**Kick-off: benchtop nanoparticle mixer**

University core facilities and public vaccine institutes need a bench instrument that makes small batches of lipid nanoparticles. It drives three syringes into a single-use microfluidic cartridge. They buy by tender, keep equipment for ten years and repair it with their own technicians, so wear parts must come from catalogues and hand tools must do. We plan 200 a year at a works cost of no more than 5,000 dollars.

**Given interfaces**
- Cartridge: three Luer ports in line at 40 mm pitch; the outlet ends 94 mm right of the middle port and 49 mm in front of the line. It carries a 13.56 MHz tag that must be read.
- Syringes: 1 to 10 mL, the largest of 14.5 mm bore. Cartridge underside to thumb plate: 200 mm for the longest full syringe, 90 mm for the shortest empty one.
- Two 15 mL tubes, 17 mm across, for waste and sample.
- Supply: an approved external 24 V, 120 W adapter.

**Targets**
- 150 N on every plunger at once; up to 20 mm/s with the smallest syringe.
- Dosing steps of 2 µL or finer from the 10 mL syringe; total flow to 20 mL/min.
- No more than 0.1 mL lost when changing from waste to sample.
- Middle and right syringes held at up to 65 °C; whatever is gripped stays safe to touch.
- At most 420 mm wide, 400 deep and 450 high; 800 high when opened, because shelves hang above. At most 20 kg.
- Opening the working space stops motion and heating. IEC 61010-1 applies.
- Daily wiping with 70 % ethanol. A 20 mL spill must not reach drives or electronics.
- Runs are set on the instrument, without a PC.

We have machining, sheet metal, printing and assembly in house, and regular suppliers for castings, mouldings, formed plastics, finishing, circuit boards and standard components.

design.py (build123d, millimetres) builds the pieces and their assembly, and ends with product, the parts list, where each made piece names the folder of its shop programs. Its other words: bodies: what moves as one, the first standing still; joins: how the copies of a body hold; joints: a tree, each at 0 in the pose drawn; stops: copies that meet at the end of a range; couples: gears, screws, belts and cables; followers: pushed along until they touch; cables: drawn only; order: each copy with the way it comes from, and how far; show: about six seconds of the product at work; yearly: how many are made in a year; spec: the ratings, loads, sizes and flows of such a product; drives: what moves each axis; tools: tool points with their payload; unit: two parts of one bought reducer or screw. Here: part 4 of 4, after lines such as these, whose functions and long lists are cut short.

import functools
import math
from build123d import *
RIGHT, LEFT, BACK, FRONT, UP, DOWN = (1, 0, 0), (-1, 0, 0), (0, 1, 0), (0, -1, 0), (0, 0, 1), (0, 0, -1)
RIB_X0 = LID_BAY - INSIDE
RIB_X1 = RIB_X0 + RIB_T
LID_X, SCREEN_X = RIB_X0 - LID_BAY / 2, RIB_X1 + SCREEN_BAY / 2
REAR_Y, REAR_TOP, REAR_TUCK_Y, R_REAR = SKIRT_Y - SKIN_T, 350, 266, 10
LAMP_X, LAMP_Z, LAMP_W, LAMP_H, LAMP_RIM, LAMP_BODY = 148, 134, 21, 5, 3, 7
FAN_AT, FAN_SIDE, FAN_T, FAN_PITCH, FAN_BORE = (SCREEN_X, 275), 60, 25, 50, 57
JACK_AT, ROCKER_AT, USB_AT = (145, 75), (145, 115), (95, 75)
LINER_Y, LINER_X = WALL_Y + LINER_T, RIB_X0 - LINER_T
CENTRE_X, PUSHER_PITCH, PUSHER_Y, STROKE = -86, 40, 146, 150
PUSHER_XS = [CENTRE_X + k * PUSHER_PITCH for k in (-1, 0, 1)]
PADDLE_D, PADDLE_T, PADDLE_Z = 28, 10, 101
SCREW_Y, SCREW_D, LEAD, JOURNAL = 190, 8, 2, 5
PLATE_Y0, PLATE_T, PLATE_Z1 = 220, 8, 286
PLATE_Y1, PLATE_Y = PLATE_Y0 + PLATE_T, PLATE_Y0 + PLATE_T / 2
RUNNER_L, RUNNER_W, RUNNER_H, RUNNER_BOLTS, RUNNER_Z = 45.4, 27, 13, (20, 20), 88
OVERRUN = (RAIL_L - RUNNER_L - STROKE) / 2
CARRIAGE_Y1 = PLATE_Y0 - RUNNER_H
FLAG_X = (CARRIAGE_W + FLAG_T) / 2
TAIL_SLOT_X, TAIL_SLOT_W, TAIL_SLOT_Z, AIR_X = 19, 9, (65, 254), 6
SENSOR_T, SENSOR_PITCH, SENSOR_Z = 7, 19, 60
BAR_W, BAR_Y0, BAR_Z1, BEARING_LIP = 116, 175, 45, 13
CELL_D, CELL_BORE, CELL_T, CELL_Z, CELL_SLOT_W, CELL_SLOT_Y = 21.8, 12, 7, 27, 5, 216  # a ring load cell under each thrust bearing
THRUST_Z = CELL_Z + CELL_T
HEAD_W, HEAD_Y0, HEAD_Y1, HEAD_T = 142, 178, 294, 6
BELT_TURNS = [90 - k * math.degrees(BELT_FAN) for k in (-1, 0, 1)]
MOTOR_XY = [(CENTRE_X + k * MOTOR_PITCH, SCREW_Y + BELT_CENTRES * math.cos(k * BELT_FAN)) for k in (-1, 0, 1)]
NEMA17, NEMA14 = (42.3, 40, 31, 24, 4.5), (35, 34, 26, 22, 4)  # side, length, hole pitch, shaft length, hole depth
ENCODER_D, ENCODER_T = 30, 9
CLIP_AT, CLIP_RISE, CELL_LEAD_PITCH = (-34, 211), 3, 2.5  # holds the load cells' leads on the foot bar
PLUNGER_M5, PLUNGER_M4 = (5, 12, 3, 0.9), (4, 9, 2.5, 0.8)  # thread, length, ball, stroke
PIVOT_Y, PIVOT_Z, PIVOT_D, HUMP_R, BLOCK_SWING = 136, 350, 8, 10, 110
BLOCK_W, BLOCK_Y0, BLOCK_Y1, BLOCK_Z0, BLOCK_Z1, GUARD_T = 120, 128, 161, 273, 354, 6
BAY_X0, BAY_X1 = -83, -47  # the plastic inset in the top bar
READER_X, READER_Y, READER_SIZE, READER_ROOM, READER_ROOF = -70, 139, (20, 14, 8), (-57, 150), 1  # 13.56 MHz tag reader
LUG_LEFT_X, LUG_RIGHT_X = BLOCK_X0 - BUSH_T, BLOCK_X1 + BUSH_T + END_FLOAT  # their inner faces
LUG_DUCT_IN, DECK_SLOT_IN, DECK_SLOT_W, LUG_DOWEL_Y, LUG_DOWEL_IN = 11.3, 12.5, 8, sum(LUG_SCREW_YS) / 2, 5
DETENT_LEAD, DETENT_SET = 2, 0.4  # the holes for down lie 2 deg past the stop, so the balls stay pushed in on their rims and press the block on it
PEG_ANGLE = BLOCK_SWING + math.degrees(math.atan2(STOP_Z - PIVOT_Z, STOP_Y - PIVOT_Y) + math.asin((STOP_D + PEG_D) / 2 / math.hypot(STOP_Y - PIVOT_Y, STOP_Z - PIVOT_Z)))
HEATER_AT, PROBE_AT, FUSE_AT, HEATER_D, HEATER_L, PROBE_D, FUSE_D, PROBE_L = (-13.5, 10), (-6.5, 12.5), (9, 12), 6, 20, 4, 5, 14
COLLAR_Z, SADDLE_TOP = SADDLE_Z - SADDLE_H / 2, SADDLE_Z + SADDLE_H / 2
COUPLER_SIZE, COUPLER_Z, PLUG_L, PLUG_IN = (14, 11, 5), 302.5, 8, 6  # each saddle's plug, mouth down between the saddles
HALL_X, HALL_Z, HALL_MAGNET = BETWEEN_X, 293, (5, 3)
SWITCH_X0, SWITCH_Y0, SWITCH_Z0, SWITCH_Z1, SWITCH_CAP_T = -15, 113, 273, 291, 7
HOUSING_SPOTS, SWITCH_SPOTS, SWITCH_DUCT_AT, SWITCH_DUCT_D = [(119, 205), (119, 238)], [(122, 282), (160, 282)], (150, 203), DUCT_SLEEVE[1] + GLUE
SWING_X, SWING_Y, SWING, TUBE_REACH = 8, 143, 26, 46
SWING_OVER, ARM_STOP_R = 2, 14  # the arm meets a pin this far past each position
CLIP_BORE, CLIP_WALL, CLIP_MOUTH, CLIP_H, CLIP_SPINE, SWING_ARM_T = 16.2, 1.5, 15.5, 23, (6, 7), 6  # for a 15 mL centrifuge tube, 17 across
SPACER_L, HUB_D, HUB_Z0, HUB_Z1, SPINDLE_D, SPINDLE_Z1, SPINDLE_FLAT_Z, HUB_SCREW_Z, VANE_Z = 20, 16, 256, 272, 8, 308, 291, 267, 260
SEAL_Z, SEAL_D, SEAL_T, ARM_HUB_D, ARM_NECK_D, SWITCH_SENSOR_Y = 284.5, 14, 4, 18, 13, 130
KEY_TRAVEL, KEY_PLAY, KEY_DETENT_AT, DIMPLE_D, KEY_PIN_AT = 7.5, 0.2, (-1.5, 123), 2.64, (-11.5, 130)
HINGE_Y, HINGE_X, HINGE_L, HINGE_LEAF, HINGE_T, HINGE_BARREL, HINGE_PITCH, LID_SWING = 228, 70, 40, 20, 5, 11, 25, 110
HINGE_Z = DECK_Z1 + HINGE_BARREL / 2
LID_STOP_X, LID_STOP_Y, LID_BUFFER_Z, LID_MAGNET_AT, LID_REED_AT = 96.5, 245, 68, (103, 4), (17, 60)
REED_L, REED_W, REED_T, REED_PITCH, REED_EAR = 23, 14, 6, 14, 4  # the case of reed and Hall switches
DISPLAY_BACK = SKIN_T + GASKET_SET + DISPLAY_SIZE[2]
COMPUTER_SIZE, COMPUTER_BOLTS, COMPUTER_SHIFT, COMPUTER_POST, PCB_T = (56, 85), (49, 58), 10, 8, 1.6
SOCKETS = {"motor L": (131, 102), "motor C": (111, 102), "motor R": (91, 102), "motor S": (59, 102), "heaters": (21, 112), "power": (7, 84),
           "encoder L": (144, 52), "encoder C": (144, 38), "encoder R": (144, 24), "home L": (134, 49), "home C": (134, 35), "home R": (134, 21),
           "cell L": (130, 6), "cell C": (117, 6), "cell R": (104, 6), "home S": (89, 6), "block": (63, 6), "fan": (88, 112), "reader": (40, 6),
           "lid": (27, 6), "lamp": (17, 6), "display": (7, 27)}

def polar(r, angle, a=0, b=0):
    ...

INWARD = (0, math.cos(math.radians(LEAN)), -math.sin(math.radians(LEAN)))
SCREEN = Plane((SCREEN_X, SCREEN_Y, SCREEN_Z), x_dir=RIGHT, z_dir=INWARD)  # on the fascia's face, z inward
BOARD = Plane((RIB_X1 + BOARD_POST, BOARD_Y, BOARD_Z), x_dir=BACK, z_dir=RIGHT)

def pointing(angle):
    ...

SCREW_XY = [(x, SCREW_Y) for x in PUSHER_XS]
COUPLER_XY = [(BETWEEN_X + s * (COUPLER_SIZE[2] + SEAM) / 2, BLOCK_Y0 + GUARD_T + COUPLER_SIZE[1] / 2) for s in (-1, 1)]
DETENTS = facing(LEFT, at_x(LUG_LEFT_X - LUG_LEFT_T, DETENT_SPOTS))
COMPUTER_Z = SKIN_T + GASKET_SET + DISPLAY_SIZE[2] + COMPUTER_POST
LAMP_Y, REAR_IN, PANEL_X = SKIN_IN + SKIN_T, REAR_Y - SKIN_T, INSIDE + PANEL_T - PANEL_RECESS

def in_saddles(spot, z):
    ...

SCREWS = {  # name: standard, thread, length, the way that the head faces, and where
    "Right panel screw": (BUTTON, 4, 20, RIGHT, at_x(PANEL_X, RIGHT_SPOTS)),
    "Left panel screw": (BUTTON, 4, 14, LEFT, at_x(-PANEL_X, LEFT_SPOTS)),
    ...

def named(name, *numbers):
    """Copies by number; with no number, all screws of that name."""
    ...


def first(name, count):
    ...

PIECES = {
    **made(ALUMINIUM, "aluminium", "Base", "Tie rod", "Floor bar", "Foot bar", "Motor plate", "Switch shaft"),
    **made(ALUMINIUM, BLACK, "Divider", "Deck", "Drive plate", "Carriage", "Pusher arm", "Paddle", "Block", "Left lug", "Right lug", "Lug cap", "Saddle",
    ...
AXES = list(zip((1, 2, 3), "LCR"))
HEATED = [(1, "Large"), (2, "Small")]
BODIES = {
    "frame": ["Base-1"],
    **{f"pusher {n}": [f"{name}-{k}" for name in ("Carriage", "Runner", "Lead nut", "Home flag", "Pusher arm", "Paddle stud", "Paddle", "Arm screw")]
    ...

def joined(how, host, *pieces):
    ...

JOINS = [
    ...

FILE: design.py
    *[join for k in (1, 2) for join in joined("glue", f"Saddle-{k}", f"Thermistor-{k}", f"Thermal fuse-{k}", f"Drip ring-{k}")],
    *joined("press", "Switch base-1", "Shaft seal-1", "Key pin-1", *first("Switch bearing outer", 2)), *joined("press", "Switch shaft-1", "Vane pin-1"),
    *joined("press", "Switch shaft-1", *first("Switch bearing inner", 2)),  # a push fit up to the shoulder
    # Thread lock, on what is set, turns or bears on something soft
    *joined("glue", "Left lug-1", *first("Detent", 2)), *joined("glue", "Block-1", "Catch-1", "Index set screw-1"), *[[f"Saddle screw-{k}", f"Saddle-{k}", "glue"] for k in (1, 2)],
    *joined("glue", "Switch base-1", "Catch-2"), *[[f"Thrust screw-{k}", f"Thrust collar-{k}", "glue"] for k in (1, 2, 3)],
    *joined("glue", "Arm insert-1", "Detent-3"), *joined("glue", "Switch shaft-1", "Hub set screw-1"), *joined("glue", "Drive plate-1", *named("Bumper screw")),
    *[[f"Pulley set screw-{k}", f"Pulley-{k}", "glue"] for k in range(1, 7)], *[[f"Heater set screw-{k}", f"Saddle-{k}", "glue"] for k in (1, 2)],
    *[join for k in (1, 2, 3) for join in joined("glue", f"Paddle stud-{k}", f"Pusher arm-{k}", f"Paddle-{k}")],
    *joined("press", "Switch housing-1", *first("Small insert", 2)), *joined("press", "Tube arm-1", "Arm insert-1"),
    *joined("press", "Lid frame-1", *named("Small insert", 3, 4, 5), *first("Large insert", 6)),
    # Lid, covers and screen
    *joined("glue", "Lid frame-1", "Window-1"), *joined("glue", "Finger lip-1", "Switch magnet-1"),
    *joined("glue", "Deck-1", *first("Open buffer", 2)), *joined("glue", "Liner-1", *first("Shut buffer", 2)),
    *joined("weld", "Fascia-1", *first("Weld stud", 4)), *joined("glue", "Fascia-1", "Light guide-1", "Display gasket-1"), *joined("glue", "Light guide-1", "Status LED-1"),
    *joined("press", "Display bracket-1", *first("Computer post", 4)), *joined("press", "Rear panel-1", *first("Clinch nut", 4)), *joined("snap", "Rear panel-1", "Power switch-1"),
]

JOINTS = [
    *[{"name": f"pusher {n}", "type": "slide", "on": "frame", "moves": f"pusher {n}", "at": [x, CARRIAGE_Y1, RUNNER_Z], "axis": UP, "range": [-OVERRUN, STROKE + OVERRUN]}
      for x, n in zip(PUSHER_XS, "LCR")],
    *[{"name": f"screw {n}", "type": "hinge", "on": "frame", "moves": f"screw {n}", "at": [*xy, THRUST_Z], "axis": UP} for xy, n in zip(SCREW_XY, "LCR")],
    *[{"name": f"rotor {n}", "type": "hinge", "on": "frame", "moves": f"rotor {n}", "at": [*xy, PLATE_Z1], "axis": UP} for xy, n in zip(MOTOR_XY, "LCR")],
    {"name": "lid", "type": "hinge", "on": "frame", "moves": "lid", "at": [LID_X, HINGE_Y, HINGE_Z], "axis": LEFT, "range": [0, LID_SWING], "holds_by": ["Hinge fixed leaf-1", "Hinge moving leaf-1"]},
    {"name": "block", "type": "hinge", "on": "frame", "moves": "block", "at": [CENTRE_X, PIVOT_Y, PIVOT_Z], "axis": LEFT, "range": [0, BLOCK_SWING], "after": {"lid": LID_SWING},
     "holds_by": ["Detent ball-1", "Index shaft-1"]},
    *[{"name": f"detent {k}", "type": "slide", "on": "frame", "moves": f"detent ball {k}", "at": list(DETENTS[k - 1].position), "axis": RIGHT, "range": [-DETENT_SET, PLUNGER_M5[3] - DETENT_SET]} for k in (1, 2)],
    {"name": "sample switch", "type": "hinge", "on": "frame", "moves": "tube arm", "at": [SWING_X, SWING_Y, SWITCH_Z0], "axis": UP, "range": [-SWING_OVER, SWING + SWING_OVER]},
    {"name": "key", "type": "slide", "on": "frame", "moves": "key", "at": [*KEY_DETENT_AT, SWITCH_Z1], "axis": LEFT, "range": [0, KEY_TRAVEL], "holds_by": ["Catch ball-2", "Arm key-1"]},
    {"name": "key detent", "type": "slide", "on": "frame", "moves": "key ball", "at": [*KEY_DETENT_AT, SWITCH_Z1], "axis": DOWN, "range": [0, PLUNGER_M4[3]]},
]


def put(pieces, way, travel=40):
    return {"put": [pieces] if isinstance(pieces, str) else pieces, "from": list(way), "travel": travel}


def drive_in(name, *numbers):
    return put(named(name, *numbers), SCREWS[name][3], SCREWS[name][2] + 2)


def group(name, start, *steps):
    return {"group": name, "steps": [{"put": [start] if isinstance(start, str) else start}, *steps]}


def bearing(kind, *numbers):
    return named(f"{kind} bearing inner", *numbers) + named(f"{kind} bearing outer", *numbers)


ORDER = [
    *[group(f"carriage {k}", f"Carriage-{k}", put(f"Home flag-{k}", RIGHT), drive_in("Flag screw", 2 * k - 1, 2 * k)) for k in (1, 2, 3)],
    group("head", "Motor plate-1", *[put(bearing("Screw", k), DOWN) for k in (1, 2, 3)], *[put([f"Pusher motor-{k}", f"Pusher rotor-{k}", f"Encoder-{k}"], DOWN) for k in (1, 2, 3)],
          put(first("Motor washer", 12), UP), drive_in("Motor screw"), put("Hall switch-1", FRONT), drive_in("Hall switch screw")),
    *[group(f"spindle {k}", [f"Lead screw-{k}", f"Lead nut-{k}"], put(f"Thrust collar-{k}", DOWN)) for k in (1, 2, 3)],
    group("foot bar", "Foot bar-1", put(first("Load cell", 3), UP), *[put(bearing("Thrust", k), UP) for k in (1, 2, 3)], put(first("Bore circlip", 3), UP), put("Cable clip-1", UP)),
    group("drive", "Drive plate-1", put(first("Rail pin", 6) + first("Plate dowel", 2), FRONT), put(named("Plate dowel", 3, 4), UP),
          *[put([f"Rail-{k}", f"Runner-{k}"], FRONT) for k in (1, 2, 3)], drive_in("Rail screw"), put(first("Bumper", 6), FRONT), drive_in("Bumper screw"),
          put("@foot bar", FRONT), drive_in("Bar screw"), *[put(f"@carriage {k}", FRONT) for k in (1, 2, 3)], drive_in("Runner screw"),
          *[put(f"@spindle {k}", UP, 260) for k in (1, 2, 3)], drive_in("Nut screw"),
          put(first("Thrust spacer", 3), DOWN), drive_in("Thrust screw"),  # to 1 N m, while each lead screw is held by its flat
          put("@head", UP, 70), drive_in("Head screw"), put(first("Pulley", 6), UP),
          *[put(f"Pulley set screw-{k + shift}", pointing(BELT_TURNS[k - 1] + turn), 8) for shift, turn in ((0, 180), (3, 0)) for k in (1, 2, 3)],
          put(first("Belt", 3), UP),  # each motor is slid forward for this, then drawn back and screwed tight
          put(first("Home sensor", 3), BACK), drive_in("Sensor screw")),
    group("rib", "Divider-1", put(first("Tie rod", 5), RIGHT), drive_in("Tie screw"), put(first("Board post", 6), RIGHT), put(first("Edge strip", 2), RIGHT),
          put("Reed switch-1", RIGHT), put("Reed switch-2", RIGHT), drive_in("Lid reed screw")),
    group("switch shaft", "Switch shaft-1", put("Vane pin-1", RIGHT)),
    group("cap", "Switch cap-1", put(first("Arm stop pin", 2), UP)),
    group("tube arm", "Tube arm-1", put("Arm insert-1", BACK)),
    group("switch", "Switch base-1", put(bearing("Switch", 2), DOWN), put(bearing("Switch", 1), DOWN), put("@switch shaft", DOWN), put("Shaft seal-1", UP),
          put(first("Motor spacer", 4), DOWN), put(["Switch motor-1", "Switch rotor-1"], DOWN), drive_in("Switch motor screw"), drive_in("Hub set screw"),
          put("@cap", UP), drive_in("Switch cap screw"), put("@tube arm", UP), put(["Detent-3", "Detent ball-3"], BACK),
          put("Arm key-1", LEFT), put("Key pin-1", DOWN), put(["Catch-2", "Catch ball-2"], DOWN)),
    group("housing", "Switch housing-1", put(first("Small insert", 2), RIGHT)),
    group("deck", "Deck-1", put(first("Open buffer", 2), UP)),
    *[group(f"saddle {k}", f"Saddle-{k}", put(named("Saddle dowel", 2 * k - 1, 2 * k), FRONT), put(f"Saddle pad-{k}", FRONT),
            put([f"Heater-{k}", f"Thermistor-{k}", f"Thermal fuse-{k}"], UP), drive_in("Heater set screw", k), put(f"Drip ring-{k}", UP)) for k in (1, 2)],
    *[group(f"sleeve {k}", f"{size} sleeve collar-1", put(f"{size} heating sleeve-1", UP), put(f"Collar magnet-{k}", FRONT)) for k, size in HEATED],
    group("shroud", "Heater shroud-1", put("Block magnet-1", BACK)),
    *[group(f"arm {k}", f"Pusher arm-{k}", drive_in("Paddle stud", k), put(f"Paddle-{k}", UP)) for k in (1, 2, 3)],
    group("left lug", "Left lug-1", put("Bush-1", RIGHT), put("Lug dowel-1", UP), put("Left stop pin-1", RIGHT), *[put([f"Detent-{k}", f"Detent ball-{k}"], RIGHT) for k in (1, 2)]),
    group("right lug", "Right lug-1", put("Large bush-1", LEFT), put("Lug dowel-2", UP), put("Right stop pin-1", LEFT), put("Lug sleeve-1", BACK)),
    group("index", "Index shaft-1", put("Index peg-1", (0, *polar(1, PEG_ANGLE)))),
    group("reader", "Reader cover-1", put("Tag reader-1", DOWN)),
    group("block", "Block-1", put("Hollow shaft-1", RIGHT), put("Pivot sleeve-1", RIGHT), put(first("Sleeve magnet", 2), FRONT), put(["Catch-1", "Catch ball-1"], UP),
          put("@saddle 1", BACK), put("@saddle 2", BACK), drive_in("Saddle screw"), *[put([f"Heater socket-{k}", f"Heater plug-{k}"], BACK) for k in (1, 2)],
          put("@shroud", BACK), drive_in("Shroud screw"), put("@sleeve 1", DOWN, 55), put("@sleeve 2", DOWN, 55), put("@reader", UP), drive_in("Reader screw"),
          put("@right lug", RIGHT), put("Lug cap-1", RIGHT), put("Cap circlip-1", RIGHT), put("@left lug", LEFT), put("@index", LEFT), put("Index set screw-1", UP, 12)),
    group("rear", "Rear panel-1", put(first("Clinch nut", 4), FRONT), put("Fan-1", FRONT), drive_in("Fan screw"), put(first("Fan nut", 4), FRONT),
          put("Power socket-1", BACK), put("Power socket nut-1", FRONT), put("Power switch-1", BACK), put("USB socket-1", FRONT), drive_in("USB screw")),
    group("screen", "Display bracket-1", put(first("Computer post", 4), INWARD), put("Touchscreen-1", [-c for c in INWARD]), drive_in("Display screw"),
          put("Display computer-1", INWARD), drive_in("Computer screw")),
    group("lamp", "Light guide-1", put("Status LED-1", DOWN)),
    group("fascia", "Fascia-1", put(first("Weld stud", 4), INWARD), put("Display gasket-1", INWARD), put("@screen", INWARD), put(first("Stud washer", 4), INWARD),
          put(first("Stud nut", 4), INWARD), put("@lamp", BACK)),
    group("lip", "Finger lip-1", put("Switch magnet-1", UP)),
    group("lid", "Lid frame-1", put(first("Large insert", 6), DOWN), put(named("Small insert", 3, 4, 5), DOWN), {"put": ["Window-1"], "path": [[0, 10, -5.5], [0, 3, -11], [0, 90, -90]]},
          put("@lip", DOWN), drive_in("Lip screw"), put(first("Hinge washer", 6), DOWN), *[put([f"Hinge fixed leaf-{k}", f"Hinge moving leaf-{k}"], DOWN) for k in (1, 2, 3)], drive_in("Lid screw")),
    {"put": ["Base-1"]}, put("@drive", UP), drive_in("Drive foot screw"),
    put("@rib", RIGHT, 140), drive_in("Rib foot screw"), drive_in("Rib screw", 1, 2, 3),
    put("Sill-1", FRONT, 180), put(first("Floor bar", 2), LEFT, 220), drive_in("Rib screw", 4, 5), put("Cheek-1", LEFT), drive_in("Cheek screw", 1, 2, 3, 4, 5),
    put("Liner-1", UP, 340), drive_in("Left liner screw"), drive_in("Right liner screw"), put(first("Shut buffer", 2), FRONT), put("Duct sleeve-1", RIGHT),
    {"put": ["Floor seal-1"], "in_place": "poured"}, *[put(f"@arm {k}", FRONT) for k in (1, 2, 3)], drive_in("Arm screw"),
    put("Home sensor-4", LEFT), drive_in("Switch sensor screw"), put("@switch", LEFT), drive_in("Rib screw", 6, 7),
    put("@housing", FRONT, 60), drive_in("Housing screw"),
    put("@deck", UP), drive_in("Rib screw", 8, 9, 10), drive_in("Cheek screw", 6, 7, 8), put("@block", UP, 110), drive_in("Lug screw"),
    {"put": ["Lug seal-1"], "in_place": "poured"},  # spread on the lug's foot and on its face against the deck's edge, it is squeezed into the relief
    put("Control board-1", RIGHT, 120), drive_in("Board screw"), put("@rear", BACK, 60), drive_in("Rear screw"), put("@fascia", RIGHT, 130),
    put("Top cover-1", UP), drive_in("Cover screw"), drive_in("Skirt screw"), drive_in("Tuck screw"), put(first("Foot", 4), DOWN), drive_in("Foot screw"),
    {"put": ["@lid"], "path": [[0, 0, 15], [0, -120, 60]]}, drive_in("Hinge screw"),
    put("Left panel-1", LEFT), drive_in("Left panel screw"), put("Right panel-1", RIGHT), drive_in("Right panel screw"),
]


def way(body, d, *corners):
    """The points of a lead that runs from corner to corner, in bends of 3.4 diameters."""
    points = [Vector(corner) for corner in corners]
    runs = [(b - a).normalized() for a, b in zip(points, points[1:])]
    through = [(points[0], runs[0])]
    for corner, come, go in zip(points[1:], runs, runs[1:]):
        leg = 3.4 * d * math.tan(math.radians(come.get_angle(go)) / 2)
        through += [(corner - come * leg, come), (corner + go * leg, go)]
    return [[body, list(point), list(heading)] for point, heading in through + [(points[-1], runs[-1])]]


def lead(d, *corners, body="frame", after=(), finish="black rubber"):
    return {"d": d, "finish": finish, "through": [*after, *way(body, d, *corners)]}


def plug(socket, lane, pole=0):
    """The last corners of a lead: across the board at x = lane, and down into its socket."""
    x, y, z = BOARD.from_local_coords((SOCKETS[socket][0] + pole, SOCKETS[socket][1], PCB_T))
    return (lane, y, z), (x, y, z)


def through_rib(y, z, socket, lane):
    return (RIB_X0 - 10, y, z), (lane, y, z), *plug(socket, lane)


def pusher_leads(k, n):
    x, (motor_x, motor_y), row = PUSHER_XS[k], MOTOR_XY[k], HEAD_Y1 + 8
    coil_z, disc_z, spread = PLATE_Z1 - NEMA17[1] + 5, PLATE_Z1 - NEMA17[1] - ENCODER_T / 2, 24 - 9 * k
    fork_x, fork_y, cell_z, run_z = x + FLAG_X, PLATE_Y1 + SENSOR_T / 2, CELL_Z + CELL_T / 2, BAR_Z1 + CLIP_RISE
    run_y, rise_x, cross_z = CLIP_AT[1] + (1 - k) * CELL_LEAD_PITCH, AIR_X + 4 * (k - 1), 88 - 4 * k
    return [lead(3, (motor_x, motor_y + NEMA17[0] / 2, coil_z), (motor_x, row, coil_z), (0, row, coil_z + spread),
                 *through_rib(270, coil_z + spread, f"motor {n}", 100 + 4 * k)),
            lead(2.6, (motor_x, motor_y + ENCODER_D / 2, disc_z), (motor_x, row, disc_z), (0, row, disc_z - spread),
                 *through_rib(264, disc_z - spread, f"encoder {n}", 120 - 4 * k), finish="grey rubber"),
            lead(2.2, (fork_x, fork_y, SENSOR_Z - 3), (fork_x, fork_y, 42), (fork_x, 262 - 6 * k, 42), (5, 262 - 6 * k, 42), *through_rib(262 - 6 * k, 56, f"home {n}", 132 - 4 * k), finish="grey rubber"),
            lead(2, (x, SCREW_Y + CELL_D / 2, cell_z), (x, run_y, cell_z), (x, run_y, run_z), (rise_x, run_y, run_z), (rise_x, run_y, cross_z), (rise_x, 248, cross_z),
                 *through_rib(248, cross_z, f"cell {n}", 136 + 3 * k)[1:])]


def block_lead(d, start, shift, socket, lane, pole=0):
    """Through the hollow shaft, the right lug and the deck; shift is its place in the bores."""
    x, y, z = Vector(LUG_RIGHT_X + LUG_DUCT_IN, PIVOT_Y, PIVOT_Z) + shift
    drop_y, low = 186 + shift[2], 304 - 2 * shift[2]
    return lead(d, (x - 10, y, z), (x, y, z), (x, drop_y, z), (x, drop_y, low), (RIB_X0 - 10, 250, low), (lane, 250, low), *plug(socket, lane, pole),
                after=way("block", d, *start(y, z), (BAY_X1 + 2, y, z)))

def heater_leads(k):
    """Heater and thermal fuse in series, and the thermistor, behind the drip ring and down to the saddle's plug; from its socket four cores rise in the shroud's duct and run on to the board."""
    heater, probe, fuse = (Vector(in_saddles(spot, SADDLE_TOP)[k]) for spot in (HEATER_AT, PROBE_AT, FUSE_AT))
    (x, row), over, aside = COUPLER_XY[k], Vector(0, 0, 4.3), Vector(0, 1, 0)
    cores = [lead(1.1, heater + aside, heater + aside + 1.3 * over, fuse + aside + 1.3 * over, fuse + aside, body="block", finish="white rubber")]
    for pole, foot in enumerate((heater - aside, probe + aside, probe - aside, fuse - aside)):
        back, y, low = PUSHER_Y + 17 - 1.5 * pole, row + 2 * (pole - 1.5), COUPLER_Z - PLUG_L - 4 - 1.2 * (3 - pole)
        cores.append(lead(1.1, foot, foot + over, (x, back, SADDLE_TOP + over.Z), (x, back - 8, low), (x, y, low), (x, y, COUPLER_Z - PLUG_L), body="block", finish="white rubber"))
    top, duct_y, turn_x = COUPLER_Z + COUPLER_SIZE[0], BLOCK_Y1 + 2.5, BAY_X1 - 10.5 + 3 * k
    return cores + [block_lead(2.6, lambda y, z: [(x, row, top), (x, row, top + 9), (x, duct_y, top + 9), (turn_x, duct_y, PIVOT_Z + 1.5 + 0.5 * k), (turn_x, y, z)],
                               (0, 0.4, 1.35 - 2.7 * k), "heaters", 96 - 3 * k, 10 * k - 5)]


def behind(*points):
    return [SCREEN.from_local_coords(point) for point in points]


TAG_Y, TAB_Y = REAR_Y - 18.5, REAR_Y - 20
DUCT_Y, DUCT_Z = SWITCH_DUCT_AT
POLES = [(-1.25, "red rubber"), (1.25, "black rubber")]

# Supply: 24 V 5 A from an outside double-insulated, current-limited adapter, by the power socket and the power switch to the 5 A fuse in its holder on the board.
#   24 V rail, 3.7 A at most: fan 0.1 A on 0.25 A; step-down 0.6 A; the switched rail.
#   Switched rail, 24 V 3 A, by a soft-start MOSFET and the stop relay: two heaters of 1.7 A that are switched in turn, each on a 2 A fuse; the motor rail.
#     The MOSFET waits for the contact to close, and then charges the drivers' 400 uF with 0.7 A in 14 ms.
#   Motor rail, 24 V 1.3 A, by a slow 2 A fuse: four DRV8825 drivers (pushers 1.5 A peak a phase, 1.1 W each; sample switch 0.8 A), asleep between runs.
#   5 V rail, step-down, 2 A: display computer and touchscreen 1.5 A; on a 0.5 A fuse encoders, home sensors, Hall switch and tag reader.
#   3.3 V rail, linear, 0.1 A: microcontroller, load cells and their amplifiers, thermistors.
# Each pusher: motor to its driver (socket motor), encoder to a timer input (encoder), slot sensor to an input (home), load cell to its amplifier (cell).
# Sample switch: motor S and home S. Block: heaters, each through its thermal fuse, on two MOSFETs, and thermistors on analogue inputs (heaters); reader; Hall switch (block).
# The lid has two reed switches (lid): one holds low the enable of the drivers and of the buffer before the heaters' MOSFETs, whose gates are pulled down when it is off;
# the other closes the stop relay's coil. So an open lid cuts motors and heaters by two paths each. The controller reads the first and the motor rail, and so finds a stuck one.
# The stop key is on the screen: the display computer drops the relay by a wire of its own (display), and so can the controller. There are no brakes: the lead screws lock themselves.
# Through the pivot go twelve loose PTFE cores, a quarter of its bore: for each saddle two AWG 22 and two AWG 26, and four AWG 26 for the reader.
# They are threaded on the bench with the lug's cap off; then their contacts are clicked into the plugs, which pass the deck's slot.
# A lead of several cores is drawn as one, and its keyed plug at the board and its ties are left out
CABLES = [
    lead(2, (JACK_AT[0], TAG_Y, JACK_AT[1]), (JACK_AT[0], 280, JACK_AT[1]), (ROCKER_AT[0], 280, ROCKER_AT[1]), (ROCKER_AT[0], TAB_Y, ROCKER_AT[1]), finish="red rubber"),
    lead(2, (ROCKER_AT[0] + 7, TAB_Y, ROCKER_AT[1]), (ROCKER_AT[0] + 7, 265, ROCKER_AT[1]), *plug("power", 154, 2), finish="red rubber"),
    lead(2, (JACK_AT[0], TAG_Y, JACK_AT[1] - 4), (JACK_AT[0], 275, JACK_AT[1] - 4), (157, 255, ROCKER_AT[1] - 4), *plug("power", 157, -2)),
    *[cable for k, n in enumerate("LCR") for cable in pusher_leads(k, n)],
    lead(2.4, (SWING_X + NEMA14[0] / 2, DUCT_Y + 1.5, 224), (34.5, DUCT_Y + 1.5, 224), (34.5, DUCT_Y + 1.5, DUCT_Z + 2), (88, DUCT_Y + 1.5, DUCT_Z + 2), *plug("motor S", 88)),
    lead(2, (LINER_X - SENSOR_T / 2, SWITCH_SENSOR_Y, VANE_Z - SENSOR_PITCH / 2 - 3.2), (LINER_X - SENSOR_T / 2, SWITCH_SENSOR_Y, 238), (33, DUCT_Y - 4, 216), (33, DUCT_Y - 4, DUCT_Z - 2),
         (84, DUCT_Y - 4, DUCT_Z - 2), *plug("home S", 84), finish="grey rubber"),
    *heater_leads(0), *heater_leads(1),
    block_lead(2.2, lambda y, z: [(READER_X + READER_SIZE[0] / 2, y, z)], (2, -1.6, 0), "reader", 148),
    lead(2.2, (HALL_X + REED_L / 2, HEAD_Y0 - REED_T / 2, HALL_Z), (16, HEAD_Y0 - REED_T / 2, HALL_Z), (24, 190, 313), *through_rib(244, 313, "block", 145), finish="grey rubber"),
    *[lead(2.2, (x, LID_REED_AT[0] + 3, LID_REED_AT[1]), (x, 32, LID_REED_AT[1]), (x + 29, 50, 58), *plug("lid", x + 29, pole), finish="grey rubber")
      for x, pole in ((RIB_X1 + REED_T / 2, -1.5), (RIB_X1 + 1.5 * REED_T, 1.5))],
    *[lead(1.2, (LAMP_X + pole, LAMP_Y + LAMP_BODY / 2, LAMP_Z - 10.5), (LAMP_X + pole, LAMP_Y + LAMP_BODY / 2, 108), *plug("lamp", 98 + pole, pole), finish=colour) for pole, colour in POLES],
    *[lead(1.2, (FAN_AT[0] - 23 + pole, REAR_IN - FAN_T / 2, FAN_AT[1] - FAN_SIDE / 2), (FAN_AT[0] - 23 + pole, REAR_IN - FAN_T / 2, 215), *plug("fan", FAN_AT[0] - 23 + pole, pole), finish=colour)
      for pole, colour in POLES],
    lead(3, *behind((24.5, 15, COMPUTER_Z + PCB_T + 9), (24.5, 15, 50)), *plug("display", 110)),
    lead(0.5, *behind((0, 61, DISPLAY_BACK), (0, 61, COMPUTER_Z + 5), (0, 41, COMPUTER_Z + 5)), finish="white plastic"),
    lead(3.5, (USB_AT[0], REAR_IN - 24, USB_AT[1]), (USB_AT[0], 270, USB_AT[1]), (164, 262, 92), (164, 150, 321), *behind((0, -75, 28), (0, -COMPUTER_SIZE[1] / 2, 28))),
]

product = {
    "name": "Three-syringe microfluidic nanoparticle mixer",
    "yearly": 200,
    "pieces": PIECES,
    "bodies": BODIES,
    "joins": JOINS,
    "joints": JOINTS,
    "stops": [*[{"joint": f"pusher {n}", "at": at, "between": [f"Runner-{k}", f"Bumper-{2 * k - low}"]} for k, n in AXES for at, low in ((-OVERRUN, 1), (STROKE + OVERRUN, 0))],
              {"joint": "block", "at": 0, "between": ["Block-1", "Left stop pin-1"]}, {"joint": "block", "at": BLOCK_SWING, "between": ["Index peg-1", "Left stop pin-1"]},
              {"joint": "lid", "at": 0, "between": ["Lid frame-1", "Shut buffer-1"]}, {"joint": "lid", "at": LID_SWING, "between": ["Lid frame-1", "Open buffer-1"]},
              *[{"joint": "sample switch", "at": at, "between": ["Tube arm-1", f"Arm stop pin-{k}"]} for k, at in ((1, -SWING_OVER), (2, SWING + SWING_OVER))],
              {"joint": "key", "at": 0, "between": ["Arm key-1", "Switch base-1"]}, {"joint": "key", "at": KEY_TRAVEL, "between": ["Arm key-1", "Key pin-1"]}],
    "couples": [*[{"follows": f"screw {n}", "drive": f"pusher {n}", "ratio": -360 / LEAD, "between": [f"Lead screw-{k}", f"Lead nut-{k}"], "unit": True} for k, n in AXES],
                *[{"follows": f"rotor {n}", "drive": f"screw {n}", "between": [f"Pulley-{k + 3}", f"Pulley-{k}"], "belt": f"Belt-{k}"} for k, n in AXES]],
    "followers": [*[{"joint": f"detent {k}", "between": [f"Detent ball-{k}", "Index shaft-1"], "toward": -1} for k in (1, 2)],
                  {"joint": "key detent", "between": ["Catch ball-2", "Arm key-1"], "toward": -1}],
    # At 1.5 A peak a pusher's motor gives 0.26 N m, and belt and screw pass on a third of its work; at 0.8 A peak the switch's gives 0.125 N m.
    "drives": [*[{"joint": f"pusher {n}", "by": [f"Pusher motor-{k}", f"Pusher rotor-{k}"], "rated": 200, "peak": 270, "speed": 20} for k, n in AXES],
               {"joint": "sample switch", "by": ["Switch motor-1", "Switch rotor-1"], "rated": 0.1, "peak": 0.125, "speed": 180}],
    "tools": [*[{"on": f"Paddle-{k + 1}", "at": [x, PUSHER_Y, PADDLE_Z + PADDLE_T], "payload_kg": 15.3} for k, x in enumerate(PUSHER_XS)],
              {"on": "Tube arm-1", "at": [SWING_X, SWING_Y - TUBE_REACH, SWITCH_Z1 + CLIP_H], "payload_kg": 0.05}],
    "cables": CABLES,
    "order": ORDER,
    "show": [{"move": {"lid": LID_SWING}, "seconds": 0.8}, {"move": {"block": BLOCK_SWING}, "seconds": 0.6}, {"move": {"block": 0}, "seconds": 0.6}, {"move": {"lid": 0}, "seconds": 0.8},
             {"move": {"pusher L": 60, "pusher C": 70, "pusher R": 80, "sample switch": SWING}, "seconds": 1}, {"move": {"sample switch": 0}, "seconds": 0.3},
             {"move": {"pusher L": 130, "pusher C": 140, "pusher R": STROKE}, "seconds": 1.2}, {"move": {"sample switch": SWING}, "seconds": 0.3},
             {"move": {"pusher L": 0, "pusher C": 0, "pusher R": 0, "sample switch": 0}, "seconds": 1}],
    # The chamber is open to the room: its floor and seal bear no more than a spill, 10 deep.
    "spec": {"size": [372, 344, 389], "grams": 17000, "volts": 24, "watts": 120, "hot": {"Heater-1": 80, "Heater-2": 80}, "loads": [{"in": "Sill-1", "bar": 0.001}]},
}
